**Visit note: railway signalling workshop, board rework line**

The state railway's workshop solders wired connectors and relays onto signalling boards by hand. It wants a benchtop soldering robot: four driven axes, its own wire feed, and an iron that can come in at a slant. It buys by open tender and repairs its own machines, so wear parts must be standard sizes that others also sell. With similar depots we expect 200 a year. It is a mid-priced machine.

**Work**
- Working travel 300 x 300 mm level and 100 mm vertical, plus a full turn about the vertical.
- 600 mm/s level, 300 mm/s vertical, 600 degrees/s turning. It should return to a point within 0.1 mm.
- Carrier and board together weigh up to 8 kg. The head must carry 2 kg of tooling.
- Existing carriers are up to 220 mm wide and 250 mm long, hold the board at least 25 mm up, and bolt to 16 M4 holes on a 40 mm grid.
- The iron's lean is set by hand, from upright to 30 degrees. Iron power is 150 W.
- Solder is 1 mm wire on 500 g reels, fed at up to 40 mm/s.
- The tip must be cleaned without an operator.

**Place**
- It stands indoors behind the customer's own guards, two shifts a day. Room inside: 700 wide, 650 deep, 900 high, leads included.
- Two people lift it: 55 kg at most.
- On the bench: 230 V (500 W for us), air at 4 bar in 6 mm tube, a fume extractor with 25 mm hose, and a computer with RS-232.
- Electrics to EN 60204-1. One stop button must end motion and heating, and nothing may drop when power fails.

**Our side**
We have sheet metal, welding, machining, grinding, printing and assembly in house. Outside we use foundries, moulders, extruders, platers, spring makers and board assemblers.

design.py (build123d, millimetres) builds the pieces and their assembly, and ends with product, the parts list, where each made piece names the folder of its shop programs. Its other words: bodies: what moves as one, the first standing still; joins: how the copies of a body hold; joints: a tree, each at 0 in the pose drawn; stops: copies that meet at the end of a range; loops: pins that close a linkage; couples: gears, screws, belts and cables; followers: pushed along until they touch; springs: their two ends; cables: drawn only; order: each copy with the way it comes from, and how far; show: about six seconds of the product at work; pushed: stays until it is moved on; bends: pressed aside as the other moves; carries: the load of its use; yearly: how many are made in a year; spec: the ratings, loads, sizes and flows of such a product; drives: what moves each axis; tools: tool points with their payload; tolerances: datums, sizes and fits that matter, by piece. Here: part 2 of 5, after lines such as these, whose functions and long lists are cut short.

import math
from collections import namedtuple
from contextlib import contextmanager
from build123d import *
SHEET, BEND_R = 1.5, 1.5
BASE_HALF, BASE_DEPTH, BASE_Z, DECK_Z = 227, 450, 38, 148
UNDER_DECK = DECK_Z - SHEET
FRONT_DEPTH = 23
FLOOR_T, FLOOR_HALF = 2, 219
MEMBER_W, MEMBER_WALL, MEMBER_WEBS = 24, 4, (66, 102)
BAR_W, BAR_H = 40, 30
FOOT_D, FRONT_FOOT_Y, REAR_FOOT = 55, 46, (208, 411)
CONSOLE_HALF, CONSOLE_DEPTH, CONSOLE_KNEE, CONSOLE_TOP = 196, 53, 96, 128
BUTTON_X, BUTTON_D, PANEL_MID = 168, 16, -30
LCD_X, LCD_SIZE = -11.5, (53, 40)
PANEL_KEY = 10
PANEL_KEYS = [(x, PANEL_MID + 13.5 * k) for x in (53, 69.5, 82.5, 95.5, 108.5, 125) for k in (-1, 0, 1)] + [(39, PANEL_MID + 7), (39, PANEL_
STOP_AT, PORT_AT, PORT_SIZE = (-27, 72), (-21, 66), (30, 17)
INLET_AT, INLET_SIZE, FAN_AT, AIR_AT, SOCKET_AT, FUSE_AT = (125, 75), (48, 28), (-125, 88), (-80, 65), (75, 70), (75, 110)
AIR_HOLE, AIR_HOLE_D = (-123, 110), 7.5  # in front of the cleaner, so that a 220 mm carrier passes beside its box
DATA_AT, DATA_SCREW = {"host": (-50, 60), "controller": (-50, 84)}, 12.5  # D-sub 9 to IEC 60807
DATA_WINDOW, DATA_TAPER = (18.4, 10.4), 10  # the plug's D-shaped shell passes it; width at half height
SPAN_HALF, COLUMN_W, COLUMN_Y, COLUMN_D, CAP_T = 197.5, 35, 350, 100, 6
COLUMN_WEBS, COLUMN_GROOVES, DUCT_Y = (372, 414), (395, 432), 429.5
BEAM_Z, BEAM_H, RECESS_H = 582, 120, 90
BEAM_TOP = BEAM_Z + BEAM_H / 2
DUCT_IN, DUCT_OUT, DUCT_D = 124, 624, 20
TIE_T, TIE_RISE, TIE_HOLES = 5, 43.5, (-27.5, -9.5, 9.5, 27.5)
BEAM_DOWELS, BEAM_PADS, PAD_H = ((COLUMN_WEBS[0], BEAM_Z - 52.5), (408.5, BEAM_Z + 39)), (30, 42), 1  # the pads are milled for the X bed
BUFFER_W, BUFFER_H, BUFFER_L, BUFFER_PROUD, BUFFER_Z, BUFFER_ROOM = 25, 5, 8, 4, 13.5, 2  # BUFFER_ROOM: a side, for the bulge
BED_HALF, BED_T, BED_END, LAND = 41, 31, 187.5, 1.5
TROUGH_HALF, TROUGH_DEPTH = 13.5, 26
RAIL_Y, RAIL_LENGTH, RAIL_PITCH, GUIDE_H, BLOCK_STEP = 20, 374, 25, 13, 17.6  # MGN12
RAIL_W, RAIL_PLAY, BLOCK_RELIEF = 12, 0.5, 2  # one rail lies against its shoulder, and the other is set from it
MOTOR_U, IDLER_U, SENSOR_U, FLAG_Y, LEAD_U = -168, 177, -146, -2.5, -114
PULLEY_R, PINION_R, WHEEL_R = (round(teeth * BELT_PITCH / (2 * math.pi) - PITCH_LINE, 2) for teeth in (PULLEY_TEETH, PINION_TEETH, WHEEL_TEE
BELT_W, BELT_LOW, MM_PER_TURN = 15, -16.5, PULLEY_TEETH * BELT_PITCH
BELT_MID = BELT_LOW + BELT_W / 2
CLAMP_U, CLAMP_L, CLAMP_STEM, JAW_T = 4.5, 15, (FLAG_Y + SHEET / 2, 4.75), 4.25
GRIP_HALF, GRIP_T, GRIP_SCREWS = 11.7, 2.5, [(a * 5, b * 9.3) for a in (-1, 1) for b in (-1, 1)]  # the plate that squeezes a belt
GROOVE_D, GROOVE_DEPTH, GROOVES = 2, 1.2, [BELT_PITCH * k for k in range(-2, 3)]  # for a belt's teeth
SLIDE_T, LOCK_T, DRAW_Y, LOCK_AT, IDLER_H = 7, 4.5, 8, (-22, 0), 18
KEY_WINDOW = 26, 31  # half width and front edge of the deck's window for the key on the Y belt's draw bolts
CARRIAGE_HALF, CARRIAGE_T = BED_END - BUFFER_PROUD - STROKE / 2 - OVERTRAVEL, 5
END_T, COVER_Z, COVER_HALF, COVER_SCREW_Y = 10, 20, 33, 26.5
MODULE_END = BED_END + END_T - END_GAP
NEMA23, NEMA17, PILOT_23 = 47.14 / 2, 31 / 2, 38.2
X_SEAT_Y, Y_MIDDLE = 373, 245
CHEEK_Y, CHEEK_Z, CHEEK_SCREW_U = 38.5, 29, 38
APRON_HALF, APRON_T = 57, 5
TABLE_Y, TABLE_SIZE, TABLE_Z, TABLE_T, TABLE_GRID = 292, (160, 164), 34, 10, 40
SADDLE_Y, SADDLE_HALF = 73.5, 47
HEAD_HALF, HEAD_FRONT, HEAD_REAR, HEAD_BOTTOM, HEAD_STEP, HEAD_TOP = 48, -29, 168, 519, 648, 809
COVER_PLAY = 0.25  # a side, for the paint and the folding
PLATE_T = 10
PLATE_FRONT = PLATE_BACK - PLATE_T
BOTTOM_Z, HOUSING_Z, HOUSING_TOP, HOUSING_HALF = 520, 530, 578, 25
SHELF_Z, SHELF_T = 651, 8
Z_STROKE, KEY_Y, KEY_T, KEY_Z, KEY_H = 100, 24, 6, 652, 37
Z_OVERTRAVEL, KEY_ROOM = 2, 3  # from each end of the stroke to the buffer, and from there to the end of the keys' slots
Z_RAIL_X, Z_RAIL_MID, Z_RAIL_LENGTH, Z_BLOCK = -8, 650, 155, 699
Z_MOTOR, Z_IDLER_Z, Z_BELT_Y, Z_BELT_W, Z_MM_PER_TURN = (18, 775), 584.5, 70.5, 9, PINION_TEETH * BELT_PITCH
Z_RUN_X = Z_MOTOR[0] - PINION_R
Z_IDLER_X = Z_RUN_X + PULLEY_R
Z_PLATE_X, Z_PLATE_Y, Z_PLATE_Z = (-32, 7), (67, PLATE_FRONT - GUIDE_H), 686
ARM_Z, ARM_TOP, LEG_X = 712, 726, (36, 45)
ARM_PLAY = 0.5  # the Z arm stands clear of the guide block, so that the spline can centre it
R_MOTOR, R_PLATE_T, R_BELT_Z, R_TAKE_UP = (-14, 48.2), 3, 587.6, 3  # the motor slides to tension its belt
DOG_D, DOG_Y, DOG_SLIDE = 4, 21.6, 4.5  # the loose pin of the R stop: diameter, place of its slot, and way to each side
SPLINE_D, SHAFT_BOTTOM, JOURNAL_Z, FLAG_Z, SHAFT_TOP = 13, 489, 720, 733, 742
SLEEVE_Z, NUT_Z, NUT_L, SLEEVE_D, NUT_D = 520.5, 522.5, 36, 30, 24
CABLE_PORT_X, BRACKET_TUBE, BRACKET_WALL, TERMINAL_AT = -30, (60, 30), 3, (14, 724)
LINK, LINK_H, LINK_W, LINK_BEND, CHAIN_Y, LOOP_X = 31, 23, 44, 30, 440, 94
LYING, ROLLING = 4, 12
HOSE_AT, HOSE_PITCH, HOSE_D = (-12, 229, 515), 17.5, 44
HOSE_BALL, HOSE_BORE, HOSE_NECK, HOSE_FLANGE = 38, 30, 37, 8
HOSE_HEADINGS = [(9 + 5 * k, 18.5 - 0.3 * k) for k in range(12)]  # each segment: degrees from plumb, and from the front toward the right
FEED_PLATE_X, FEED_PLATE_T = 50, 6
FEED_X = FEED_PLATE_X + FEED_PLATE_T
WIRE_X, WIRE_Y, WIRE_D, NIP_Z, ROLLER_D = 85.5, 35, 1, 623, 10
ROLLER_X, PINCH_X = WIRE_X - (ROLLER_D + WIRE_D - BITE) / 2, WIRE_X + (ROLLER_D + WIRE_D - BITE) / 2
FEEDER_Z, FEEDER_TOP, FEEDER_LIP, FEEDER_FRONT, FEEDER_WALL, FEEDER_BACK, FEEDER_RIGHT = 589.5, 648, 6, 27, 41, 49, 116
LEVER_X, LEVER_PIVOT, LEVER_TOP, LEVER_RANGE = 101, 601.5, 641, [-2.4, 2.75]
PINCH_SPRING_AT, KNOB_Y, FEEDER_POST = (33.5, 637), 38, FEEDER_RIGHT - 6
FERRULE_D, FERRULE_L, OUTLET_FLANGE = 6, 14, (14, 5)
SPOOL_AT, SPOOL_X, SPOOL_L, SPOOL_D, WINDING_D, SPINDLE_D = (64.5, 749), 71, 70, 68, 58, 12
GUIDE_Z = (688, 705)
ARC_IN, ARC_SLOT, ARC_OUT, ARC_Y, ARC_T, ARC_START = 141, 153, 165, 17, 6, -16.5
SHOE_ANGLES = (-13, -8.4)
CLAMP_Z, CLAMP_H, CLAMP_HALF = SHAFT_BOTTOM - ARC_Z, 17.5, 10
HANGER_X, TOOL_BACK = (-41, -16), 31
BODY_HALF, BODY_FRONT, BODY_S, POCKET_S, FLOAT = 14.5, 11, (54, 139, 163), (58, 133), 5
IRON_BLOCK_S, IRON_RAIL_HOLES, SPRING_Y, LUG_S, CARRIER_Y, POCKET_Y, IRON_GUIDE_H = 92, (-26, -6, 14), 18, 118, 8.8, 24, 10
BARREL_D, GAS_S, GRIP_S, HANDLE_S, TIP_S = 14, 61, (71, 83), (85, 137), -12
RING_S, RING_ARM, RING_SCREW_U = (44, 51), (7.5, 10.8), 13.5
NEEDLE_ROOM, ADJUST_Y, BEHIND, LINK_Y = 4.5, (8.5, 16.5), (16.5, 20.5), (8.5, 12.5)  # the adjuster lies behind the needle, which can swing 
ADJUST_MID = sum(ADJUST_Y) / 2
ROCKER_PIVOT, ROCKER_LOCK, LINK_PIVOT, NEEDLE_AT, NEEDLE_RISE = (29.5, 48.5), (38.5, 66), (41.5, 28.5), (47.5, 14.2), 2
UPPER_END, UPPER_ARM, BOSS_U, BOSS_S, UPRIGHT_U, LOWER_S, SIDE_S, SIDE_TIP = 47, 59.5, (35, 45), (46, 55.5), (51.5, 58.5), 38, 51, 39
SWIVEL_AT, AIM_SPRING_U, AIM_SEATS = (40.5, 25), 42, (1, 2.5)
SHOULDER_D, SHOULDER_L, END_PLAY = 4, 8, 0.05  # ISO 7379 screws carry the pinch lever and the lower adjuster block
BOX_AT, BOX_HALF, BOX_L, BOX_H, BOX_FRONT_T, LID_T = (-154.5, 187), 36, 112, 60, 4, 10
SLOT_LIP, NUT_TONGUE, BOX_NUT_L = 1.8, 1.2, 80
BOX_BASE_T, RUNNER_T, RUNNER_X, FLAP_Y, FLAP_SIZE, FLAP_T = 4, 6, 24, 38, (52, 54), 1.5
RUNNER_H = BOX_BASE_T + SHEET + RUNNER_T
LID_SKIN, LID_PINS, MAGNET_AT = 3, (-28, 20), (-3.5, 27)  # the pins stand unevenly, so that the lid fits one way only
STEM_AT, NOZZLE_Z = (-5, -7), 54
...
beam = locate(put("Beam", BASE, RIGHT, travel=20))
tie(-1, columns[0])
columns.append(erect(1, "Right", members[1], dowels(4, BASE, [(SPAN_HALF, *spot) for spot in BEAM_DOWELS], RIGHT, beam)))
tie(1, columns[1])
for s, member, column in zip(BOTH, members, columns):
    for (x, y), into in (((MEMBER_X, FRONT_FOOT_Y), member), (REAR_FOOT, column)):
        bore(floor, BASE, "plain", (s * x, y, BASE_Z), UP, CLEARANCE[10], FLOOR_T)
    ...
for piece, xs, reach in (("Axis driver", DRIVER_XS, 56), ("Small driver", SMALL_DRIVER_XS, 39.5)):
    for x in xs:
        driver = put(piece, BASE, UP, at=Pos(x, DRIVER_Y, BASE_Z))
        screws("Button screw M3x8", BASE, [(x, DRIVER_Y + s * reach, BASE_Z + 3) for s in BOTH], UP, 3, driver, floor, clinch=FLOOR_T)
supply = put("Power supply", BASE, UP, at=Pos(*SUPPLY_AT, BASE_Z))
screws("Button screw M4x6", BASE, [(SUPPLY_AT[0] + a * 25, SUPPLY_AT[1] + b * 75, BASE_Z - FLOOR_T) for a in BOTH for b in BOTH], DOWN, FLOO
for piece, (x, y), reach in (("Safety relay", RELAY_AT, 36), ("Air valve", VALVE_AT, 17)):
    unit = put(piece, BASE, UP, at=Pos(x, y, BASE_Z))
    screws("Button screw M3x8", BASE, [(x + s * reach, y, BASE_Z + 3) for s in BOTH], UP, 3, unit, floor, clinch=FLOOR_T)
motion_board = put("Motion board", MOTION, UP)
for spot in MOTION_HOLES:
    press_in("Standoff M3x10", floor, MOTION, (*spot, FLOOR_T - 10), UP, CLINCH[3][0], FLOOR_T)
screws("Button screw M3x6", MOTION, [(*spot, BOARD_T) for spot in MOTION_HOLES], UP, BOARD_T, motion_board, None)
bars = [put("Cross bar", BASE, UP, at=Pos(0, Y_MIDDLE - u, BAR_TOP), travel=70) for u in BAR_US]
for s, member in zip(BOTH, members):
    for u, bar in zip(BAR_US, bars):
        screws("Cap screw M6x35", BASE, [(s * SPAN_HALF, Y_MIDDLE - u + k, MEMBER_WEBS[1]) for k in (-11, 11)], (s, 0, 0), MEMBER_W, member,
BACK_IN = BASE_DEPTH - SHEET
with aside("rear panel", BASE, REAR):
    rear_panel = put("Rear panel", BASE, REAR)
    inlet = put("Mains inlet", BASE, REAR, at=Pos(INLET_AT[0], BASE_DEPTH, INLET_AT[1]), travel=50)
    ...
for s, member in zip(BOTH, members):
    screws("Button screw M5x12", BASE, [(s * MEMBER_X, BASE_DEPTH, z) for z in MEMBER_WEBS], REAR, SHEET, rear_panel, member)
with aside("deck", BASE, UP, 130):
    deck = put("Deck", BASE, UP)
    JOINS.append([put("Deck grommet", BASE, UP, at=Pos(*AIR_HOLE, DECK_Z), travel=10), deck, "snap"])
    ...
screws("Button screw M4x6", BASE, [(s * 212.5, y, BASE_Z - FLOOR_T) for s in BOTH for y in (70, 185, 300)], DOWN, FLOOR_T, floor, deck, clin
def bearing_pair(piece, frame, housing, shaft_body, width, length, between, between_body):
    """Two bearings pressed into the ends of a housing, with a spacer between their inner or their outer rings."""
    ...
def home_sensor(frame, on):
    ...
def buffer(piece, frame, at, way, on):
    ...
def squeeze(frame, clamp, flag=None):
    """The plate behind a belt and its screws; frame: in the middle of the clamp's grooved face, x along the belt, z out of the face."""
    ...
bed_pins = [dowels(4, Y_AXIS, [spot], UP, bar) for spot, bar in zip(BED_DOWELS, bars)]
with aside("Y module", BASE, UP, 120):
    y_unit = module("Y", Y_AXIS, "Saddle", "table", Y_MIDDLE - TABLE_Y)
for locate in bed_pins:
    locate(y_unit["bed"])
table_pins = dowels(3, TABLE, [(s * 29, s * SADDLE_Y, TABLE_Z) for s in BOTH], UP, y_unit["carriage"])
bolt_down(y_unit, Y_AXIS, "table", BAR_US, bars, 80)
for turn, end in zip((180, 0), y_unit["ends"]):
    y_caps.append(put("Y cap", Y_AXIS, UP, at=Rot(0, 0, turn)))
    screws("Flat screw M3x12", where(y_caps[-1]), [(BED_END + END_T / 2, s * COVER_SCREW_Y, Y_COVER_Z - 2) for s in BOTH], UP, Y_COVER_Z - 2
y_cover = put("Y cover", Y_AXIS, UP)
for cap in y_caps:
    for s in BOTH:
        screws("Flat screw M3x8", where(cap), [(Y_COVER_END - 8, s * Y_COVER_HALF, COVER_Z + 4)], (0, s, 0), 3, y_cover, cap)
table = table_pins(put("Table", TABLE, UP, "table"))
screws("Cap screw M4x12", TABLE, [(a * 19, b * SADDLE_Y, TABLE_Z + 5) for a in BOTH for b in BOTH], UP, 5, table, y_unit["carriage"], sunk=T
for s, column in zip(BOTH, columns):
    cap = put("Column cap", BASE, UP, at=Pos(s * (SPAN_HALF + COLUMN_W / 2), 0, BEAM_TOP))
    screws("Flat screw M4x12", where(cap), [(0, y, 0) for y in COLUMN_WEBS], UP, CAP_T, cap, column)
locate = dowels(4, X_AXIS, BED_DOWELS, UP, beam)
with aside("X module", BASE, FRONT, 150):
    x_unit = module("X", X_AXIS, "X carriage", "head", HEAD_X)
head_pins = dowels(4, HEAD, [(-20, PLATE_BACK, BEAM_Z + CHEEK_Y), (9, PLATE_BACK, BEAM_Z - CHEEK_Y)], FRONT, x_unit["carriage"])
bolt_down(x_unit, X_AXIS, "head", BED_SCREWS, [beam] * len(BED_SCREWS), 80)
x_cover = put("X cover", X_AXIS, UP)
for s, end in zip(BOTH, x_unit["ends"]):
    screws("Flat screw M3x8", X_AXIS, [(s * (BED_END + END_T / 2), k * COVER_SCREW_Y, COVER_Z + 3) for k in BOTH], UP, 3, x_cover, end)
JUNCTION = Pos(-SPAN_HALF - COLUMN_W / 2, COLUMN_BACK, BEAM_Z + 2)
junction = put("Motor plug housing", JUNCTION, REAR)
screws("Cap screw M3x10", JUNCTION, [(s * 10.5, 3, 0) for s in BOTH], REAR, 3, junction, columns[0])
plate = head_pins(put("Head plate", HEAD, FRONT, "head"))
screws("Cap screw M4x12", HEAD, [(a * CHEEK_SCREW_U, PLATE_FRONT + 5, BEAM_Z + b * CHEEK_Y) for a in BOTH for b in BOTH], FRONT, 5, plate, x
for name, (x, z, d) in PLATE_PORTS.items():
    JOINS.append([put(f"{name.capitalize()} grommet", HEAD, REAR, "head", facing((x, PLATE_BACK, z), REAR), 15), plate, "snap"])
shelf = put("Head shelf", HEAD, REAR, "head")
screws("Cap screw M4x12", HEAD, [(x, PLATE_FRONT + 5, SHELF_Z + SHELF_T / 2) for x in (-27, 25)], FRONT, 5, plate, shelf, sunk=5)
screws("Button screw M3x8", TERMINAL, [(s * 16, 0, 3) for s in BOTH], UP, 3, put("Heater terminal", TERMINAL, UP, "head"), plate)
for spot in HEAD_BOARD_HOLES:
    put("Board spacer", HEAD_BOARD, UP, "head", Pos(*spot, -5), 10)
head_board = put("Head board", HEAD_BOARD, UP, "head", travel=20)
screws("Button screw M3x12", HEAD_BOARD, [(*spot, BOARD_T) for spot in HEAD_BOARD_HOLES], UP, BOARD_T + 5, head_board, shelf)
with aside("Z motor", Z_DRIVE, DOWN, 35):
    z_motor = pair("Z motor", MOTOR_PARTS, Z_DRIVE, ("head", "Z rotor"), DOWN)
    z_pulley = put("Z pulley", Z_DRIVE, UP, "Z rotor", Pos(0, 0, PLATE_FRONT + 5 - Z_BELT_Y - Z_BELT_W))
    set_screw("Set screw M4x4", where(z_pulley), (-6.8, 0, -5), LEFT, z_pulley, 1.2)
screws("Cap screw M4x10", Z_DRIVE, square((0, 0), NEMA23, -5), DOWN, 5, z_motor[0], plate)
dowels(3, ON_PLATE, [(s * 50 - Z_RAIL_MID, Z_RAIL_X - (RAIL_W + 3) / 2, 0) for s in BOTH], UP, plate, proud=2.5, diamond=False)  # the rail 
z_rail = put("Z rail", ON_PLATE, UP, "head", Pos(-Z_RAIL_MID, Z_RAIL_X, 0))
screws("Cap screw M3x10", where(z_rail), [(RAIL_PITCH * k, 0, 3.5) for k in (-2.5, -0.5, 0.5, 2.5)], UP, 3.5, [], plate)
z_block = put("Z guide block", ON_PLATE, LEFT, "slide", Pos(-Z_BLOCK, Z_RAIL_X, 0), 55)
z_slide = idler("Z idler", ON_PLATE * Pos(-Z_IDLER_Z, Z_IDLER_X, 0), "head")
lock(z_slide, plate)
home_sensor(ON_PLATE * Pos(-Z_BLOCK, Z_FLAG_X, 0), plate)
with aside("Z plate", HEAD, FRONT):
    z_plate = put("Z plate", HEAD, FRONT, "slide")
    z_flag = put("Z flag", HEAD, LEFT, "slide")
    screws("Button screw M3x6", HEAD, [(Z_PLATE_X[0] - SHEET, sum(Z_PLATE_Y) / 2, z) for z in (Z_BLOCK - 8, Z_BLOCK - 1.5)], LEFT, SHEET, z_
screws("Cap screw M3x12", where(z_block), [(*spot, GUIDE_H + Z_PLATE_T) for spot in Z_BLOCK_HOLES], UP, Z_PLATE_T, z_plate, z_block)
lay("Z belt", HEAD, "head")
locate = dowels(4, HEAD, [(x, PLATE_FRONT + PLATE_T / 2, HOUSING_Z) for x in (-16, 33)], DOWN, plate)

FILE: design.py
with aside("R unit", HEAD, FRONT, 130):
    bottom = locate(put("Head bottom", HEAD, DOWN, "head"))
    locate = dowels(3, HEAD, [(s * 21.5, -s * 12, HOUSING_Z) for s in BOTH], UP, bottom)
    with aside("R housing", HEAD, UP):
        housing = locate(put("R housing", HEAD, UP, "head"))
        bearing_pair("Sleeve", HEAD * Pos(0, 0, HOUSING_Z), housing, "sleeve", 7, HOUSING_TOP - HOUSING_Z, "Housing spacer", "head")
    screws("Cap screw M4x12", HEAD, square((0, 0), 19.5, BOTTOM_Z + 5), DOWN, 5, bottom, housing, sunk=5)
    with aside("R motor", HEAD, UP):
        motor_plate = put("R motor plate", HEAD, UP, "head")
        r_motor = pair("R motor", MOTOR_PARTS, HEAD, ("head", "R rotor"), DOWN, Pos(*R_MOTOR, HOUSING_TOP))
        screws("Button screw M3x6", HEAD, square(R_MOTOR, NEMA17, HOUSING_TOP + R_PLATE_T), UP, R_PLATE_T, [], r_motor[0])
        r_pinion = put("R motor pulley", HEAD, UP, "R rotor", Pos(*R_MOTOR, R_BELT_Z))
        set_screw("Set screw M3x4", where(r_pinion), (-6, 0, -3.5), LEFT, r_pinion, 1)
        z_low_buffer = buffer("Buffer", HEAD, (R_MOTOR[0], 71, HOUSING_TOP + R_PLATE_T), UP, motor_plate)
    screws("Button screw M4x10", HEAD, square((0, 0), 19.5, HOUSING_TOP + R_PLATE_T), UP, R_PLATE_T, motor_plate, housing)
    with aside("spline", HEAD, DOWN, 240):
        sleeve = put("Sleeve", HEAD, DOWN, "sleeve")
        for k in range(2):
            with aside(f"spline nut {k}", HEAD, UP, 80):
                put("Spline nut", HEAD, UP, "sleeve", Pos(0, 0, NUT_Z + k * NUT_L))
                put("Nut key", HEAD, RIGHT, "sleeve", Pos(NUT_D / 2, 0, NUT_Z + (k + 0.5) * NUT_L), 6)
        shaft = put("Spline shaft", HEAD, UP, "shaft", travel=120)
    dog = put("Stop pin", HEAD, UP, "R dog", Pos(0, DOG_Y, HOUSING_TOP), 12)  # the pulley's set screw pushes it to either end of its slot, which stops R at 183 degrees
    put("Wave washer", HEAD, UP, "sleeve", Pos(0, 0, HOUSING_TOP), 180)
    r_wheel = put("Sleeve pulley", HEAD, UP, "sleeve", Pos(0, 0, R_BELT_Z), 180)  # it seats on the sleeve's end
    striker = set_screw("Set screw M3x8", where(r_wheel), (0, -SLEEVE_D / 2 - 8, -3.5), FRONT, r_wheel, -4)
    lay("R belt", HEAD, "head")
OPEN_STEPS[-1][-1] = {"put": ["@R unit"], "path": [[0, 0, -12], [0, -130, 0]]}
screws("Cap screw M4x12", HEAD, [(x, PLATE_FRONT + PLATE_T / 2, BOTTOM_Z + 5) for x in (-28, -4, 21)], DOWN, 5, bottom, plate, sunk=5)
screws("Cap screw M4x60", HEAD, [(Z_IDLER_X + s * DRAW_Y, PLATE_FRONT - SLIDE_T / 2, BOTTOM_Z + 4.5) for s in BOTH], DOWN, Z_IDLER_Z - 8 - BOTTOM_Z - 4.5, bottom, z_slide, sunk=4.5)

with aside("Z arm", HEAD, UP, 120):
    arm = put("Z arm", HEAD, UP, "slide")
    JOINS.append([pair("Top bearing", RINGS, HEAD, ("slide", "shaft"), UP, Pos(0, 0, JOURNAL_Z), 10)[0], arm, "press"])
    retainer = put("Bearing retainer", HEAD, UP, "slide", Pos(0, 0, ARM_TOP))
    screws("Button screw M3x8", HEAD, [(*polar(14.5, a), ARM_TOP + 2) for a in (60, 180, 300)], UP, 2, retainer, arm)
    legs = [put("Z leg", HEAD, DOWN, "slide", Pos(s * sum(LEG_X) / 2, KEY_Y, KEY_Z)) for s in BOTH]
    for leg in legs:
        screws("Cap screw M4x16", where(leg), [(0, s * 5, ARM_TOP - 5 - KEY_Z) for s in BOTH], UP, ARM_TOP - 5 - ARM_Z, arm, leg, sunk=5)
# The arm's screws are left slack until the slide has been run to the bottom, where the spline centres the bearing.
screws("Cap screw M4x16", HEAD, [(x, sum(Z_PLATE_Y) / 2 - ARM_PLAY, ARM_TOP - 5) for x in (-26, Z_RAIL_X)], UP, ARM_TOP - 5 - ARM_Z, arm, z_plate, sunk=5)
Z_STOP_Z = ARM_TOP + Z_OVERTRAVEL + 3
with aside("Z stop", HEAD, UP, 90):
    z_stop = put("Z stop", HEAD, UP, "head")
    z_high_buffer = buffer("Buffer", HEAD, (-16.5, 71.5, Z_STOP_Z), DOWN, z_stop)
screws("Cap screw M3x30", HEAD, [(x, Z_PLATE_Y[0], Z_STOP_Z + 6) for x in (-26, -18)], FRONT, PLATE_FRONT - Z_PLATE_Y[0], z_stop, plate)
put("Shaft spacer", HEAD, UP, "shaft", Pos(0, 0, ARM_TOP), 25)
put("R flag", HEAD, UP, "shaft", Pos(0, 0, FLAG_Z), 15)
put("Shaft nut", HEAD, UP, "shaft", Pos(0, 0, FLAG_Z + SHEET), 15)
with aside("R sensor", HEAD, REAR, 12):
    sensor_block = put("R sensor block", HEAD, UP, "slide")
    home_sensor(HEAD * Pos(0, 32, FLAG_Z + SHEET / 2) * Rot(90, 0, 0), sensor_block)
screws("Cap screw M3x20", HEAD, [(s * 14, 36, ARM_TOP + 15) for s in BOTH], UP, 15, sensor_block, arm)
Z_GRIP = HEAD * Location(Plane((Z_RUN_X, Z_BELT_Y + Z_BELT_W / 2, ARM_TOP + CLAMP_L / 2), x_dir=UP, z_dir=LEFT))
z_clamp = put("Z belt clamp", HEAD, UP, "slide", travel=18)
screws("Cap screw M3x20", HEAD, [(Z_RUN_X + 4, y, ARM_TOP + CLAMP_L) for y in (49, 56)], UP, CLAMP_L, z_clamp, arm)
squeeze(Z_GRIP, z_clamp)

HOSE = HEAD * Pos(HOSE_AT)
with aside("fume hose", HEAD, DOWN, 30):
    hose_arm = put("Hose bracket", HEAD, UP, "head")
    hose, centre = [put("Hose elbow", HOSE, DOWN, "head")], Vector(0, 0, -HOSE_NECK)
    screws("Flat screw M3x12", HOSE, square((0, 0), 13, 5), UP, 5, hose_arm, hose[0])
    for k, (lean, swing) in enumerate(HOSE_HEADINGS, 1):
        out, down = polar(1, lean)
        way = Vector(polar(out, swing)[0], -polar(out, swing)[1], -down)
        hose.append(put("Hose segment" if k < len(HOSE_HEADINGS) else "Hose mouth", HOSE * facing(centre, way), UP, "head", travel=15))
        JOINS.append([hose[-1], hose[-2], "snap"])
        centre += way * HOSE_PITCH
screws("Button screw M4x12", HEAD, [(HOSE_AT[0] + x, y, HOSE_AT[2]) for x, y in ((-9, 56), (9, 56), (0, 76))], DOWN, 5, hose_arm, bottom)

CHAIN_ANGLES = [0] * (1 + LYING) + [min(LINK_BEND * (k + 1), 180) for k in range(ROLLING + 1)]
PINS = [(LOOP_X - (1 + LYING) * LINK, BEAM_TOP + LINK_H / 2)]
for angle in CHAIN_ANGLES:
    PINS.append((PINS[-1][0] + LINK * math.cos(math.radians(angle)), PINS[-1][1] + LINK * math.sin(math.radians(angle))))
LINKS = [Pos(x, CHAIN_Y, z) * Rot(0, -angle, 0) for (x, z), angle in zip(PINS, CHAIN_ANGLES)]
CHAIN_Z = round(PINS[-1][1], 3)
with aside("rear cover", HEAD, REAR):
    rear_cover = put("Head rear cover", HEAD, REAR, "head")
    chain_bracket = put("Chain bracket", HEAD, REAR, "head")
    screws("Button screw M3x6", HEAD, [(x, HEAD_REAR - SHEET, CHAIN_Z + s * 6) for x in (-14, 9) for s in BOTH], FRONT, SHEET, rear_cover, chain_bracket)
    JOINS.append([put("Cover bush", HEAD, FRONT, "head", facing((CABLE_PORT_X, HEAD_REAR - SHEET, CHAIN_Z), FRONT), 10), rear_cover, "snap"])
with aside("head cover", HEAD, FRONT, 230):
    cover = put("Head cover", HEAD, FRONT, "head")
    JOINS.append([put("Head top", HEAD, UP, "head"), cover, "weld"])  # TIG, dressed flush
for s in BOTH:
    side, x, grip = (s, 0, 0), s * HEAD_HALF, SHEET + COVER_PLAY
    screws("Button screw M3x6", HEAD, [(x, PLATE_FRONT + PLATE_T / 2, z) for z in (535, 660, 732)], side, grip, cover, plate)
    screws("Button screw M3x6", HEAD, [(x, 43, BOTTOM_Z + 5)], side, grip, cover, bottom)
    screws("Button screw M3x6", HEAD, [(x, 152, SHELF_Z + SHELF_T / 2)], side, grip, cover, shelf)
    screws("Button screw M3x6", HEAD, [(x, HEAD_REAR - 10, z) for z in (704.5, 787)], side, grip, cover, rear_cover, clinch=SHEET)

first_link = put("Chain fixed end", LINKS[0], UP)
screws("Button screw M3x8", LINKS[0], [(x, 6, 2.5 - LINK_H / 2) for x in (9, 18)], UP, 2.5, first_link, beam)
for k, at in enumerate(LINKS[1:-1]):
    lay("Chain link", at, "frame" if k < LYING else f"link {k - LYING + 1}", "threaded")
last_link = lay("Chain moving end", LINKS[-1], "head", "threaded")
for s in BOTH:
    put("Nut M3", LINKS[-1], RIGHT, "head", facing((20, s * 13, LINK_H / 2 - 2.5), DOWN), 60)
    screws("Button screw M3x8", LINKS[-1], [(20, s * 13, LINK_H / 2 + BRACKET_WALL)], UP, 2.5 + BRACKET_WALL, [chain_bracket, last_link], None)

# ---------------------------------------------------------------- layout: spool and feeder on the Z slide

# The leads of feed motor and wire sensor are wired into the head before its cover goes on. Their plugs come out through leg, cover and feed plate,
# and go into sockets on the motor and the sensor; the key is slipped over the leads.
KEY_SCREWS, KEY_LEADS, LEAD_SLOT = about(KEY_Z + KEY_H / 2, 13), about(KEY_Z + KEY_H / 2, 4), 16
keys = [put("Side key", HEAD, (s, 0, 0), "slide", Pos(s * (LEG_X[1] + FEED_PLATE_X) / 2, KEY_Y, KEY_Z)) for s in BOTH]
screws("Button screw M3x12", HEAD, [(-FEED_PLATE_X, KEY_Y, z) for z in KEY_SCREWS], LEFT, FEED_PLATE_X - LEG_X[1], keys[0], legs[0])
SPOOL = HEAD * facing((FEED_X, *SPOOL_AT), RIGHT)
WIRE = HEAD * Pos(WIRE_X, WIRE_Y, 0)
with aside("feed unit", HEAD, RIGHT):
    feed_plate = put("Feed plate", HEAD, RIGHT, "slide")
    with aside("feeder", HEAD, RIGHT):
        feeder = put("Feeder body", HEAD, RIGHT, "slide")
        FEED_DRIVE = HEAD * Pos(ROLLER_X, FEEDER_BACK, NIP_Z) * Rot(90, 0, 0)
        feed_motor = pair("Feed motor", MOTOR_PARTS, FEED_DRIVE, ("slide", "feed roller"), DOWN)
        screws("Cap screw M3x8", FEED_DRIVE, square((0, 0), NEMA17, 4.5), UP, 4.5, feeder, feed_motor[0], sunk=FEEDER_BACK - FEEDER_WALL - 4.5)
        with aside("feed roller", FEED_DRIVE, UP):
            roller = put("Feed roller", FEED_DRIVE, UP, "feed roller", Pos(0, 0, FEEDER_BACK - WIRE_Y))
            set_screw("Set screw M3x3", where(roller), (-5, 0, 4), LEFT, roller)
        for piece, z, way in (("Inlet guide", FEEDER_TOP - FEEDER_LIP / 2, UP), ("Outlet guide", FEEDER_Z + FEEDER_LIP / 2, DOWN)):
            put(piece, WIRE, way, "slide")
            r = 3 if way == UP else 5
            set_screw("Set screw M3x3", WIRE, (0, -r - 3, z), FRONT, feeder, WIRE_Y - FEEDER_FRONT - r - 3)
        with aside("pinch lever", HEAD, FRONT):
            lever = put("Pinch lever", HEAD, FRONT, "lever")
            PINCH = HEAD * Pos(PINCH_X, WIRE_Y + 2, NIP_Z) * Rot(90, 0, 0)
            pinch_ring = pair("Pinch bearing", RINGS, PINCH, ("pinch roller", "lever"), UP)[0]
            screws("Button screw M3x8", PINCH, [(0, 0, 4)], UP, 4, [], lever)
        shoulder_screw(HEAD, (LEVER_X, FEEDER_WALL, LEVER_PIVOT), FRONT, feeder)
        lever_knob = put("Lever knob", HEAD, UP, "lever", Pos(LEVER_X, KNOB_Y, LEVER_TOP))
        put("Pinch spring", HEAD, RIGHT, "slide", facing((LEVER_X, *PINCH_SPRING_AT), RIGHT), 20)
        set_screw("Set screw M5x5", HEAD, (FEEDER_POST + 5, *PINCH_SPRING_AT), RIGHT, feeder)  # sets the spring's force
        put("Tube ferrule", WIRE, DOWN, "slide", Pos(0, 0, FEEDER_Z - OUTLET_FLANGE[1]), 20)
        set_screw("Set screw M3x4", WIRE, (0, 0.5 - OUTLET_FLANGE[0] / 2, FEEDER_Z - OUTLET_FLANGE[1] / 2), FRONT, "Outlet guide-1", 0.5)
    screws("Flat screw M4x12", HEAD, [(FEED_PLATE_X, (FEEDER_WALL + FEEDER_BACK) / 2, z) for z in (598, NIP_Z)], LEFT, FEED_PLATE_T, feed_plate, feeder)
    with aside("wire sensor", HEAD, RIGHT):
        guide = put("Wire guide block", HEAD, RIGHT, "slide")
        wire_sensor = put("Wire sensor", WIRE, DOWN, "slide", Pos(0, 0, GUIDE_Z[0]))
        screws("Cap screw M2.5x8", WIRE, [(x, 0, GUIDE_Z[0] - 3) for x in (-14, -8)], DOWN, 3, wire_sensor, guide)
    screws("Flat screw M3x12", HEAD, [(FEED_PLATE_X, WIRE_Y + 1, z) for z in (GUIDE_Z[0] + 4.5, GUIDE_Z[1] - 4.5)], LEFT, FEED_PLATE_T, feed_plate, guide)
    spindle = put("Spindle", SPOOL, UP, "slide")
    screws("Flat screw M6x16", SPOOL, [(0, 0, -FEED_PLATE_T)], DOWN, FEED_PLATE_T, feed_plate, None)
screws("Cap screw M3x20", HEAD, [(FEED_X, KEY_Y, z) for z in KEY_SCREWS], RIGHT, FEED_X - LEG_X[1], [feed_plate, keys[1]], legs[1])
pair("Solder", ("spool", "wire"), SPOOL, ("spool", "spool"), UP, Pos(0, 0, SPOOL_X - FEED_X), 100)
collar = put("Spool collar", SPOOL, UP, "slide", Pos(0, 0, SPOOL_X - FEED_X + SPOOL_L + 0.3))
set_screw("Set screw M4x6", HEAD, (SPOOL_X + SPOOL_L + 6, SPOOL_AT[0] + SPINDLE_D / 2 + 6, SPOOL_AT[1]), REAR, collar, 1)

# ---------------------------------------------------------------- layout: shaft clamp, arc, iron and needle

shaft_clamp = put("Shaft clamp", TOOL, DOWN, "shaft", travel=25)
CLAMP_MID = CLAMP_Z + CLAMP_H / 2
screws("Cap screw M4x12", TOOL, [(11.5, 4.5 - CLAMP_HALF, CLAMP_MID)], FRONT, CLAMP_HALF - 4, shaft_clamp, shaft_clamp, sunk=4.5)
JOINS.append([shaft_clamp, shaft, "clamp"])
hanger = put("Arc hanger", TOOL, DOWN, "shaft", travel=25)
screws("Cap screw M5x25", TOOL, [(x, 5.5 - CLAMP_HALF, CLAMP_MID) for x in (-34, -22)], FRONT, 2 * CLAMP_HALF - 5.5, shaft_clamp, hanger, sunk=5.5)

with aside("iron on its arc", TOOL, FRONT):
    iron_body = put("Slide body", IRON, FRONT, "arc")
    IRON_RAIL = IRON * Location(Plane((0, POCKET_Y, IRON_BLOCK_S), x_dir=UP, z_dir=FRONT))
    iron_block = pair("Iron guide", ("rail", "block"), IRON_RAIL, ("arc", "iron"), UP)[1]
    screws("Cap screw M3x8", IRON_RAIL, [(x, 0, 3) for x in IRON_RAIL_HOLES[::2]], UP, 3, [], iron_body)
    OPEN_STEPS[-1][-1]["aside"] = {iron_block: heading(IRON_RAIL, (-5, 0, 0))}
    with aside("carrier", IRON, FRONT):
        carrier = put("Iron carrier", IRON, FRONT, "iron")
        put("Iron spring", IRON, UP, "arc", Pos(0, SPRING_Y, LUG_S - 2))
    screws("Flat screw M3x8", IRON_RAIL, [(a * 5, b * 7.5, POCKET_Y - CARRIER_Y) for a in BOTH for b in BOTH], UP, POCKET_Y - IRON_GUIDE_H - CARRIER_Y, carrier, iron_block)
    set_screw("Set screw M3x12", IRON, (0, SPRING_Y, BODY_S[1]), UP, iron_body)
    arc = put("Arc plate", TOOL, FRONT, "arc")
    screws("Cap screw M3x10", IRON, [(3 + a * 6, TOOL_BACK - 4, 154 + b * 5) for a in BOTH for b in BOTH], REAR, TOOL_BACK - 4 - ARC_Y - ARC_T, iron_body, arc, sunk=4)
    with aside("iron", IRON, FRONT):
        barrel = put("Iron barrel", IRON, UP, "iron")
        gas_collar = put("Gas collar", IRON, UP, "iron")
        put("Gas fitting", IRON, RIGHT, "iron", facing((10.5, 0, GAS_S), RIGHT), 8)
        bore(gas_collar, IRON, "tapped", (10.5, 0, GAS_S), RIGHT, 3, 3)
        set_screw("Set screw M3x3", IRON, (0, -BARREL_D / 2 - 3, GAS_S + 4), FRONT, gas_collar)
        put("Iron handle", IRON, UP, "iron")
        put("Iron socket", IRON, UP, "iron", Pos(0, 0, HANDLE_S[1]), 25)
        ring = put("Adjuster ring", IRON, DOWN, "iron")
        set_screw("Set screw M3x5", IRON, (-BARREL_D / 2 - 5, 0, sum(RING_S) / 2), LEFT, ring)
        with aside("heater", IRON, DOWN, 110):
            fit([place(piece, IRON, "iron") for piece in ("Heater", "Cartridge stem")], IRON, DOWN)
            put("Heater insulator", IRON, UP, "iron", travel=110)
        tip = put("Soldering tip", IRON, DOWN, "iron")
        tip_sleeve = put("Tip sleeve", IRON, DOWN, "iron", travel=50)
        put("Sleeve nut", IRON, DOWN, "iron", travel=60)
    iron_cap = put("Iron cap", IRON, FRONT, "iron")
    screws("Cap screw M3x12", IRON, [(s * 10.5, -7, sum(GRIP_S) / 2) for s in BOTH], FRONT, 7.3, iron_cap, carrier, sunk=3)
    JOINS.append([iron_cap, barrel, "clamp"])
    with aside("adjuster", IRON, FRONT):  # the upper thumbscrew aims the wire along the tip, and the lower one across it, each against a spring
        with aside("rocker", IRON, REAR):
            rocker = put("Adjuster rocker", IRON, REAR, "rocker")
            lower = put("Lower adjuster block", IRON, DOWN, "swivel")
            shoulder_screw(IRON, (*SWIVEL_AT, BOSS_S[0] - END_PLAY), UP, lower)
            put("Side spring", IRON, FRONT, "rocker", facing((BOSS_U[1], ADJUST_MID, SIDE_S), RIGHT), 12)
            side_screw = put("Side thumbscrew", IRON, RIGHT, "side screw", facing((SIDE_TIP, ADJUST_MID, SIDE_S), RIGHT), 25)
            put("Aim spring", IRON, UP, "rocker", Pos(AIM_SPRING_U, ADJUST_MID, BOSS_S[1] - AIM_SEATS[0]), 10)
        upper = place("Upper adjuster block", IRON, "iron")
        fit_along(upper, IRON, (0, 0, 3), (0, -20, 0))
        JOINS.append([put("Hot label", IRON, FRONT, "iron", travel=10), upper, "glue"])
        rocker_knobs = [put("Lock knob", IRON, FRONT, "rocker", facing((u, ADJUST_Y[0], s), FRONT)) for u, s in (ROCKER_PIVOT, ROCKER_LOCK)]
        AIM_SCREW = IRON * facing((ROCKER_LOCK[0] + 1.5, ADJUST_MID, ROCKER_LOCK[1]), RIGHT)
        aim_screw = put("Thumbscrew", AIM_SCREW, UP, "aim screw", travel=20)
    screws("Cap screw M2.5x6", IRON, [(RING_SCREW_U, NEEDLE_ROOM, sum(RING_S) / 2)], FRONT, RING_ARM[0] - NEEDLE_ROOM, upper, ring)
    link = put("Needle link", IRON, FRONT, "link")
    put("Lock knob", IRON, FRONT, "swivel", facing((LINK_PIVOT[0], LINK_Y[0], LINK_PIVOT[1]), FRONT))
    with aside("needle", NEEDLE, FRONT):
        holder = put("Needle holder", NEEDLE, FRONT, "needle", Rot(90, 0, 0))
        needle = put("Feed needle", NEEDLE, DOWN, "needle")
        set_screw("Set screw M3x5", NEEDLE, (0, -6.5, 0), FRONT, holder, 0.5)
        put("Tube fitting", NEEDLE, UP, "needle")
    put("Nut M3", NEEDLE, REAR, "needle", facing((0, LINK_Y[1], 0), REAR))
shoe = put("Arc shoe", TOOL, FRONT, "shaft")
shoe_screws = screws("Flat screw M4x20", TOOL, [(polar(ARC_SLOT, a)[0], ARC_Y - 6, polar(ARC_SLOT, a)[1]) for a in SHOE_ANGLES], FRONT, 6 + ARC_T, shoe, hanger)

# ---------------------------------------------------------------- layout: cleaner, pendant and temperature controller

NOZZLE_WAY = Pos(*STEM_AT, NOZZLE_Z) * Rot(0, 0, -NOZZLE_AIM) * Rot(NOZZLE_RISE, 0, 0)
NOZZLE = CLEANER * NOZZLE_WAY
box_base, box, runner = (put(piece, CLEANER, UP, "cleaner", travel=62) for piece in ("Cleaner base", "Cleaner box", "Drawer runner"))
screws("Flat screw M4x16", BOX_NUT, [(0, s * 30, RUNNER_H + SLOT_LIP) for s in BOTH], UP, RUNNER_H + SLOT_LIP - NUT_TONGUE, [runner, box, box_base], box_nut)
with aside("cleaner front", CLEANER, FRONT):
    box_front = put("Cleaner front", CLEANER, FRONT, "cleaner")
    dowels(2, CLEANER, [(x, BOX_FRONT_T / 2, BOX_H) for x in LID_PINS], UP, box_front, diamond=False)
    magnet = put("Magnet", CLEANER, REAR, "cleaner", facing((MAGNET_AT[0], BOX_FRONT_T - 3, MAGNET_AT[1]), REAR), 6)  # holds the drawer shut with about 5 N; the jet pushes with 1 N
    JOINS.append([magnet, box_front, "glue"])
    stem_block = put("Nozzle bracket", CLEANER, FRONT, "cleaner")
    screws("Cap screw M2.5x8", CLEANER, [(x, -4.5, 31) for x in (-14, 7)], FRONT, 4.5, stem_block, box_front, sunk=2.5)
    put("Nozzle stem", CLEANER, DOWN, "cleaner", Pos(*STEM_AT, 7), 50)
    put("Stem knob", CLEANER, FRONT, "cleaner", facing((STEM_AT[0], STEM_AT[1] - 2.5, 31), FRONT))
    nozzle_head = put("Nozzle head", CLEANER, UP, "cleaner")
    set_screw("Set screw M3x3", CLEANER, (STEM_AT[0], STEM_AT[1] - 5.5, 44), FRONT, nozzle_head, -0.5)
    JOINS.append([put("Air nozzle", NOZZLE, REAR, "cleaner", facing((0, 3, 0), REAR)), nozzle_head, "press"])
    put("Nozzle fitting", CLEANER, RIGHT, "cleaner", facing((STEM_AT[0] + 4.5, STEM_AT[1], NOZZLE_Z), RIGHT))
    put("Nozzle plug", CLEANER, LEFT, "cleaner", facing((STEM_AT[0] - 4.5, STEM_AT[1], NOZZLE_Z), LEFT))
screws("Flat screw M3x10", CLEANER, [(s * RUNNER_X, 0, RUNNER_H - RUNNER_T / 2) for s in BOTH], FRONT, BOX_FRONT_T, box_front, runner)
drawer = put("Waste drawer", CLEANER, REAR, "drawer", travel=125)
lid = put("Cleaner lid", CLEANER, UP, "cleaner")
JOINS.append([lid, box, "rests"])
flap = put("Entry flap", CLEANER, UP, "cleaner", Pos(0, FLAP_Y, BOX_H + LID_T - FLAP_T))
JOINS.append([flap, lid, "glue"])  # Entry flap to Cleaner lid: silane primer on the ledge, then neutral-cure RTV silicone adhesive

cradle = put("Pendant cradle", PENDANT, UP)
screws("Flat screw M3x8", BASE, [(-OUTER_X - CRADLE_T, y, PENDANT_Z[1] - CRADLE_H / 2) for y in COLUMN_WEBS], LEFT, CRADLE_T, cradle, columns[0])
PENDANT_FACE, PENDANT_BOARD = PENDANT_T - 3, PENDANT_T - 11
with aside("pendant", BASE, UP, 130):
    pendant_front = put("Pendant front shell", PENDANT, UP)
    tape = put("Face tape", PENDANT, UP, at=Pos(0, 0, PENDANT_FACE))
    face = put("Pendant face", PENDANT, UP, at=Pos(0, 0, PENDANT_FACE + TAPE_T))
    JOINS.extend([tape, copy, "glue"] for copy in (pendant_front, face))  # double-sided acrylic foam tape, which gives as the shell and the face grow apart
    JOINS.append([put("Pendant display frame", PENDANT, UP, at=Pos(0, 0, PENDANT_FACE + TAPE_T + FACE_T)), face, "glue"])
    JOINS.append([put("Pendant key frame", PENDANT, UP, at=Pos(0, 0, PENDANT_FACE + TAPE_T + FACE_T)), face, "glue"])
    with aside("pendant board", PENDANT, DOWN):
        pendant_board = put("Pendant board", PENDANT, DOWN, at=Pos(0, 0, PENDANT_BOARD - BOARD_T))
        JOINS.append([put("Pendant display", PENDANT, UP, at=Pos(0, PENDANT_LCD_Z, PENDANT_BOARD)), pendant_board, "solder"])
        put("Pendant key mat", PENDANT, UP, at=Pos(0, 0, PENDANT_BOARD))
    screws("Tapping screw 2.2x6.5", PENDANT, [(*spot, PENDANT_BOARD - BOARD_T) for spot in PENDANT_POSTS], DOWN, BOARD_T, pendant_board, pendant_front)
    with aside("pendant back", PENDANT, DOWN):
        pendant_back = put("Pendant rear shell", PENDANT, DOWN)
        put("Pendant socket", PENDANT, FRONT, at=facing(PENDANT_SOCKET, FRONT), travel=15)
        put("Socket nut", PENDANT, REAR, at=facing(Vector(PENDANT_SOCKET) + (0, PENDANT_WALL, 0), REAR), travel=12)
    screws("Tapping screw 2.9x9.5", PENDANT, [(*spot, PENDANT_SEAM - 2.5) for spot in PENDANT_BOSSES], DOWN, 2.5, pendant_back, pendant_front)
JOINS.append([pendant_back, cradle, "rests"])

bracket = put("Controller bracket", BASE, RIGHT)
screws("Flat screw M3x8", BASE, [(OUTER_X + BRACKET_T, y, z) for y in COLUMN_WEBS for z in (185, 295)], RIGHT, BRACKET_T, bracket, columns[1])
with aside("controller", BASE, RIGHT):
    controller = put("Controller case", CONTROLLER, RIGHT)
    put("Controller lens", CONTROLLER, FRONT)
    put("Controller display", CONTROLLER, FRONT)
    fit([place("Controller key", CONTROLLER * Pos(x, 0, z)) for x, z in CONTROLLER_KEYS], CONTROLLER, FRONT, 5)
screws("Button screw M4x8", BASE, [(OUTER_X, y, z) for y in (464, 488) for z in (185, 295)], LEFT, BRACKET_T, bracket, controller)


# ---------------------------------------------------------------- pieces: base

FLOOR_VENTS = [(x, 98) for x in range(10, 161, 10)]  # the floor is closed under the supply and the mains wiring


def make_floor():
    with BuildPart() as part:
        with BuildSketch(across("Z", BASE_Z - FLOOR_T)):
            add(outline(oblong(about(0, FLOOR_HALF), (4, BASE_DEPTH), 4)))
            with Locations(FLOOR_VENTS):
                SlotOverall(50, 4, rotation=90, mode=CUT)
        extrude(amount=FLOOR_T)
        drill(part, "Floor")
    return part.part


MEMBER_SECTION = oblong(about(0, MEMBER_W / 2), (BASE_Z, UNDER_DECK))
MEMBER_VOIDS = [oblong(about(0, MEMBER_W / 2 - MEMBER_WALL), zs, 2) for zs in ((BASE_Z + 14, MEMBER_WEBS[0] - 5), (MEMBER_WEBS[0] + 5, MEMBER_WEBS[1] - 5), (MEMBER_WEBS[1] + 5, UNDER_DECK - 5))]


def make_side_member():
    """Extruded, with a web behind each row of screws."""
    with BuildPart() as part:
        prism("Y", MEMBER_SECTION, (SHEET, BACK_IN))
        for void in MEMBER_VOIDS:
            prism("Y", void, (SHEET, BACK_IN), CUT)
        drill(part, "Side member", hole("plain", (MEMBER_W / 2, DUCT_Y, DUCT_IN), RIGHT, DUCT_D, MEMBER_W))
    return part.part


def make_cross_bar():
    with BuildPart() as part:
        block(about(0, BAY_HALF), about(0, BAR_W / 2), (-BAR_H, 0))
        drill(part, "Cross bar")
    return part.part


FRONT_SKIN = folded(mirrored([(-BASE_HALF, FRONT_DEPTH), (-BASE_HALF, 0)]))


def make_front_plate():
    with BuildPart() as part:
        prism("Z", FRONT_SKIN, (BASE_Z, DECK_Z))
        prism("Y", oblong((-165, 165), (60, 100), 8), (0, SHEET), CUT)  # cable way into the console
        drill(part, "Front plate")
    return part.part


def make_front_top():
    with BuildPart() as part:
        prism("Z", FRONT_SKIN[len(FRONT_SKIN) // 2:], (UNDER_DECK, DECK_Z))
    return part.part


CONSOLE_SIDE = [(0, CONSOLE_TOP), (-CONSOLE_DEPTH, CONSOLE_KNEE), (-CONSOLE_DEPTH, BASE_Z), (0, BASE_Z)]


def make_console():
    with BuildPart() as part:
        prism("X", folded([(0, CONSOLE_TOP - 20), *CONSOLE_SIDE, (0, BASE_Z + 16)]), about(0, CONSOLE_HALF - SHEET))
        with BuildSketch(Plane(PANEL)):
            add(outline(window((LCD_X, PANEL_MID), LCD_SIZE, 1)))
            add(outline(oblong((33.5, 130.5), about(PANEL_MID, 19), 1)))
            with Locations([(s * BUTTON_X, PANEL_MID) for s in BOTH]):
                Circle(BUTTON_D / 2 + 0.1)
        extrude(amount=-SHEET, mode=CUT)
        drill(part, "Console")
    return part.part


def console_end(s, opening):
    with BuildPart() as part:
        span = s * CONSOLE_HALF, s * (CONSOLE_HALF - SHEET)
        prism("X", [(*corner, SHEET + BEND_R) for corner in CONSOLE_SIDE], span)
        extrude(across("X", min(span)) * opening, SHEET, dir=RIGHT, mode=CUT)
    return part.part


def make_left_console_end():
    return console_end(-1, outline(window(PORT_AT, PORT_SIZE, 0.5)))


def make_right_console_end():
    return console_end(1, Pos(STOP_AT) * Circle(BUTTON_D / 2 + 0.1).face())


def make_panel_bezel():
    with BuildPart() as part:
        with BuildSketch():
            add(outline(oblong((-46, 138), about(PANEL_MID, 24), 1)))
            add(outline(window((LCD_X, PANEL_MID), LCD_SIZE, 1)), mode=CUT)
            with Locations(PANEL_KEYS):
                RectangleRounded(PANEL_KEY + 0.6, PANEL_KEY + 0.6, 1.3, mode=CUT)
        extrude(amount=0.5)
    return part.part


def make_rear_panel():
    half, high = (size / 2 for size in DATA_WINDOW)
    d_shape = mirrored([(half + s * high * math.tan(math.radians(DATA_TAPER)), s * high, 3) for s in BOTH])
    with BuildPart() as part:
        with BuildSketch(across("Y", BASE_DEPTH)):
            add(outline(oblong(about(0, SPAN_HALF - 0.5), (BASE_Z, UNDER_DECK), 1)))
            add(outline(window(INLET_AT, INLET_SIZE, 1)), mode=CUT)
            with Locations(*DATA_AT.values()):
                add(outline(d_shape), mode=CUT)
            with Locations(AIR_AT, SOCKET_AT, FUSE_AT):
                Circle(BUTTON_D / 2 + 0.1, mode=CUT)
            for x in range(-21, 22, 7):
                with Locations((FAN_AT[0] + x, FAN_AT[1])):
                    SlotOverall(round(2 * math.sqrt(27**2 - x**2)), 4, rotation=90, mode=CUT)
        extrude(amount=SHEET)
        drill(part, "Rear panel")
    return part.part


def make_deck():
    lip = BASE_HALF - 22.5
    with BuildPart() as part:
        path = [(-lip, BASE_Z), (-BASE_HALF, BASE_Z), (-BASE_HALF, DECK_Z)]
        prism("Y", folded(mirrored(path)[::-1]), (FRONT_DEPTH + 0.2, COLUMN_Y - 0.2))
        block(about(0, SPAN_HALF - 0.3), (COLUMN_Y - 1, BASE_DEPTH), (UNDER_DECK, DECK_Z))
        prism("Z", oblong(about(0, BED_HALF + 0.7), (Y_MIDDLE - BED_END - END_T - 0.7, BASE_DEPTH + 9), 2), (UNDER_DECK, DECK_Z), CUT)
        prism("Z", oblong(about(0, KEY_WINDOW[0]), (KEY_WINDOW[1], Y_MIDDLE), 2.5), (UNDER_DECK, DECK_Z), CUT)
        drill(part, "Deck", hole("plain", (*AIR_HOLE, DECK_Z), UP, AIR_HOLE_D, SHEET))
    return part.part


def make_y_apron():
    """Stiffens the deck round the Y module."""
    with BuildPart() as part:
        mouth = Y_MIDDLE - BED_END - END_T - 0.5
        prism("Z", mirrored([(APRON_HALF, FRONT_DEPTH + 0.2, 1), (APRON_HALF, BASE_DEPTH, 1), (BED_HALF + 0.5, BASE_DEPTH, 1), (BED_HALF + 0.5, mouth, 2.5),
                             (KEY_WINDOW[0], mouth, 1), (*KEY_WINDOW, 2.5)]), (DECK_Z, DECK_Z + APRON_T))
        drill(part, "Y apron")
    return part.part

# ---------------------------------------------------------------- pieces: columns and bridge


def column_section(s):
    """Outline and voids of a column; the rear void is the cable duct."""
    grooves = [(SPAN_HALF + x, y + k * 1.5) for y in COLUMN_GROOVES[::-1] for x, k in ((0, 1), (2.5, 1), (2.5, -1), (0, -1))]
    edge = [(SPAN_HALF, COLUMN_Y), (OUTER_X, COLUMN_Y, 3), (OUTER_X, COLUMN_BACK, 3), (SPAN_HALF, COLUMN_BACK), *grooves]
    rooms = (COLUMN_Y + 4, COLUMN_WEBS[0] - 5), (COLUMN_WEBS[0] + 5, REAR_FOOT[1] - 8), (COLUMN_WEBS[1] + 5, COLUMN_BACK - 10)
    voids = [oblong((SPAN_HALF + 6, OUTER_X - 4), ys, 1.5) for ys in rooms]
    return [[(s * c[0], *c[1:]) for c in corners] for corners in (edge, *voids)]


def column(s, piece, *own):
    edge, *voids = column_section(s)
    with BuildPart() as part:
        prism("Z", edge, (BASE_Z, BEAM_TOP - CAP_T))
        for void in voids:
            prism("Z", void, (BASE_Z, BEAM_TOP), CUT)
        spare = [hole("tapped", (s * OUTER_X, y, z), (s, 0, 0), 4, 4) for y, z in ((372, 127), (434, 127), (395, 519), (395, 619))]  # for accessories
        drill(part, piece, *spare, *own)
    return part.part


def make_left_column():
    ducts = [hole("plain", (-SPAN_HALF, DUCT_Y, z), RIGHT, DUCT_D - 2, 6) for z in (DUCT_IN, DUCT_OUT)]
    return column(-1, "Left column", *ducts, hole("plain", JUNCTION.position, REAR, 14, 10))


def make_right_column():
    keyholes = [hole("plain", point(X_AXIS, (OUTER_X, s * DRAW_Y, SLIDE_T / 2 - TROUGH_DEPTH)), RIGHT, 5, COLUMN_W) for s in BOTH]  # to the X belt's draw bolts
    return column(1, "Right column", *keyholes)


def make_column_cap():
    with BuildPart() as part:
        prism("Z", oblong(about(0, COLUMN_W / 2), (COLUMN_Y, COLUMN_BACK), 1), (-CAP_T, 0))
        drill(part, "Column cap")
    return part.part


WEB_Y = X_SEAT_Y + BED_T


def beam_section(seat=WEB_Y):
    pad = [(WEB_Y + PAD_H, BEAM_PADS[0]), (seat, BEAM_PADS[0]), (seat, BEAM_PADS[1]), (WEB_Y + PAD_H, BEAM_PADS[1])]
    half = [*pad, (WEB_Y + PAD_H, RECESS_H / 2), (COLUMN_Y, RECESS_H / 2), (COLUMN_Y, BEAM_H / 2), (COLUMN_BACK, BEAM_H / 2)]
    return [(y, BEAM_Z + s * h) for s in BOTH for y, h in half[::-s]]


BEAM_VOIDS = [oblong((WEB_Y + 9, COLUMN_BACK - 8), about(BEAM_Z, 54), 2),
              *(oblong(ys, about(BEAM_Z + s * 52.5, 3.5), 1.5) for s in BOTH for ys in ((COLUMN_Y + 4, COLUMN_WEBS[0] - 5), (COLUMN_WEBS[0] + 5, WEB_Y)))]
MOTOR_WINDOW = oblong((-SPAN_HALF - 20, LEAD_U + 6), about(BEAM_Z, 29.5), 8.5)
CHAIN_SLOT = oblong((-120, -70), about(DUCT_Y + 1, 9), 5.5)


def make_beam():
    with BuildPart() as part:
        prism("X", beam_section(), about(0, SPAN_HALF))
        for void in BEAM_VOIDS:
            prism("X", void, about(0, SPAN_HALF), CUT)
        prism("Y", MOTOR_WINDOW, (WEB_Y, COLUMN_BACK), CUT)
        prism("Z", CHAIN_SLOT, (BEAM_TOP - 6, BEAM_TOP), CUT)
        drill(part, "Beam")
    return part.part


def make_tie_plate():
    with BuildPart() as part:
        prism("Y", oblong(about(0, 34.5), about(0, 10.5), 3), (0, TIE_T))
        drill(part, "Tie plate")
    return part.part


# ---------------------------------------------------------------- pieces: linear modules

BED_SHOULDERS = -RAIL_Y - RAIL_W / 2 - RAIL_PLAY, RAIL_Y + RAIL_W / 2


def bed_section(stock=0):
    """Underside, rail seats and shoulders are milled; the extrusion has stock on them."""
    sides = [[(s * BED_HALF, -BED_T - stock), (s * BED_HALF, LAND), (y - s * stock, LAND), (y - s * stock, stock), (s * TROUGH_HALF, stock), (s * TROUGH_HALF, -TROUGH_DEPTH)] for s, y in zip(BOTH, BED_SHOULDERS)]
    return sides[1] + sides[0][::-1]


def make_axis_bed():
    with BuildPart() as part:
        prism("X", bed_section(), (-MODULE_END, BED_END))
        rod("Z", (MOTOR_U, 0), PILOT_23, (-BED_T, 2 - BED_T), CUT)  # NEMA 23 pilot
        drill(part, "Axis bed", hole("plain", (MOTOR_U, 0, -TROUGH_DEPTH), UP, 10, 3), hole("plain", (LEAD_U, FLAG_Y, -TROUGH_DEPTH), UP, 10, BED_T - TROUGH_DEPTH))
    return part.part


def buffer_pocket(end):
    """Open at the top; the buffer is glued to its back"""
    section = oblong(about(0, BUFFER_W / 2 + BUFFER_ROOM), (BUFFER_Z, COVER_Z + 3), 2.2)
    prism("X", section, (end * BED_END, end * (BED_END + BUFFER_L - BUFFER_PROUD)), CUT)


def make_end_block():
    with BuildPart() as part:
        block((BED_END, MODULE_END), about(0, COVER_HALF), (-BED_T, COVER_Z))
        for s in BOTH:
            block((BED_END, BED_END + BLOCK_RELIEF), (s * 5, s * COVER_HALF), (1, GUIDE_H + 1), CUT)  # the guide blocks stay clear when the buffer gives
        prism("X", oblong(about(0, 10), (BELT_LOW - 3, 5), 3.2), (BED_END, BED_END + BLOCK_RELIEF), CUT)  # room for the idler's take-up
        buffer_pocket(1)
        drill(part, "End block")
    return part.part


def make_cover_post():
    with BuildPart() as part:
        prism("X", mirrored([(RAIL_Y + 5.8, 0), (RAIL_Y + 5.8, LAND + 0.3), (COVER_HALF, LAND + 0.3), (COVER_HALF, COVER_Z)]), (-MODULE_END, -BED_END))
        for s in BOTH:
            block((-BED_END - BLOCK_RELIEF, -BED_END), (s * 5, s * COVER_HALF), (0, GUIDE_H + 1), CUT)  # the guide blocks stay clear when the buffer gives
        buffer_pocket(-1)
        drill(part, "Cover post")
    return part.part


def make_tension_slide():
    with BuildPart() as part:
        with BuildSketch():
            add(outline(oblong((-28, 8), about(0, TROUGH_HALF - 0.2), 1)))
            with Locations(LOCK_AT):
                SlotOverall(8, CLEARANCE[4], mode=CUT)
        extrude(amount=SLIDE_T)
        block((-30, -9), about(0, TROUGH_HALF), (LOCK_T, SLIDE_T), CUT)  # the belt clamp passes over the lock screw
        HOLES["Tension slide"] = {}  # tapped deep enough for the draw bolts' whole take-up
        drill(part, "Tension slide", hole("reamed", (0, 0, SLIDE_T), UP, 5, SLIDE_T), *(hole("tapped", (8, s * DRAW_Y, SLIDE_T / 2), RIGHT, 4, 11) for s in BOTH))
    return part.part


def make_idler_shaft():
    seat, groove = SLIDE_T + 1, SLIDE_T + 1 + IDLER_H
    with BuildPart() as part:
        turned([(0, 0), (4.4, 0), (5.03, 0.5), (5.03, SLIDE_T), (6.8, SLIDE_T), (6.8, seat), (5, seat), (5, groove), (3.2, groove), (3.2, groove + 0.65), (5, groove + 0.65), (5, groove + 1.7), (4.4, groove + 2), (0, groove + 2)])
    return part.part


def spacer(inside, outside, length):
    with BuildPart() as part:
        turned(oblong((inside, outside), (0, length)))
    return part.part


def make_idler_spacer():
    return spacer(5.1, 6.8, IDLER_H - 10)


def tooth_grooves(face, length):
    """Five round grooves across a belt; face: its origin is the middle of the grooved face, x along the belt, z out of the face."""
    with BuildSketch(Plane(face * Rot(90, 0, 0))) as grooves:
        with Locations([(x, 0) for x in GROOVES]):
            SlotOverall(2 * GROOVE_DEPTH, GROOVE_D, rotation=90)
    return extrude(grooves.sketch, length / 2, both=True, mode=Mode.PRIVATE)


CLAMP_FACE = Pos(0, PULLEY_R, BELT_MID) * Rot(-90, 0, 0)


def make_belt_clamp():
    """Hangs from the carriage; the belt plate squeezes the belt into its grooves"""
    (back, front), low, high, step = CLAMP_STEM, BELT_MID - GRIP_HALF, BELT_MID + GRIP_HALF, -13
    grooves = tooth_grooves(CLAMP_FACE, 2 * GRIP_HALF)
    with BuildPart() as part:
        prism("X", [(back, GUIDE_H), (back, step), (PULLEY_R - JAW_T, step), (PULLEY_R - JAW_T, low), (PULLEY_R, low), (PULLEY_R, high), (front, high), (front, GUIDE_H)], about(0, CLAMP_L / 2))
        drill(part, "Belt clamp")
        add(grooves, mode=CUT)
    return part.part


def make_belt_plate():
    with BuildPart() as part:
        prism("Z", window((0, 0), (CLAMP_L, 2 * GRIP_HALF), 1), (0, GRIP_T))
        drill(part, "Belt plate")
    return part.part


def make_axis_flag():
    with BuildPart() as part:
        prism("Y", mirrored([(CLAMP_L / 2 + 0.5, 3.6, 1), (CLAMP_L / 2 + 0.5, -3, 1), (2.8, -3, 1), (2.8, -18, 1)]), about(FLAG_Y, SHEET / 2))
        drill(part, "Axis flag")
    return part.part


def carriage(piece, cheek_y, cheek_w, cheek_top, half_length):
    """An H-shaped plate on the four blocks, whose cheeks reach round the cover."""
    inner, outer, top = cheek_y - cheek_w / 2, cheek_y + cheek_w / 2, GUIDE_H + CARRIAGE_T
    with BuildPart() as part:
        prism("Z", mirrored([(half_length, -outer), (half_length, -COVER_HALF - 1), (CARRIAGE_HALF, -COVER_HALF - 1, 3.2), (CARRIAGE_HALF, COVER_HALF + 1, 3.2), (half_length, COVER_HALF + 1), (half_length, outer)]), (GUIDE_H, top))
        for s in BOTH:
            block(about(0, half_length), (s * inner, s * outer), (top, cheek_top))
        drill(part, piece)
    return part.part


def make_saddle():
    return carriage("Saddle", SADDLE_Y, 7, TABLE_Z, SADDLE_HALF)


def make_x_carriage():
    return carriage("X carriage", CHEEK_Y, 9, CHEEK_Z, CHEEK_SCREW_U + 6)
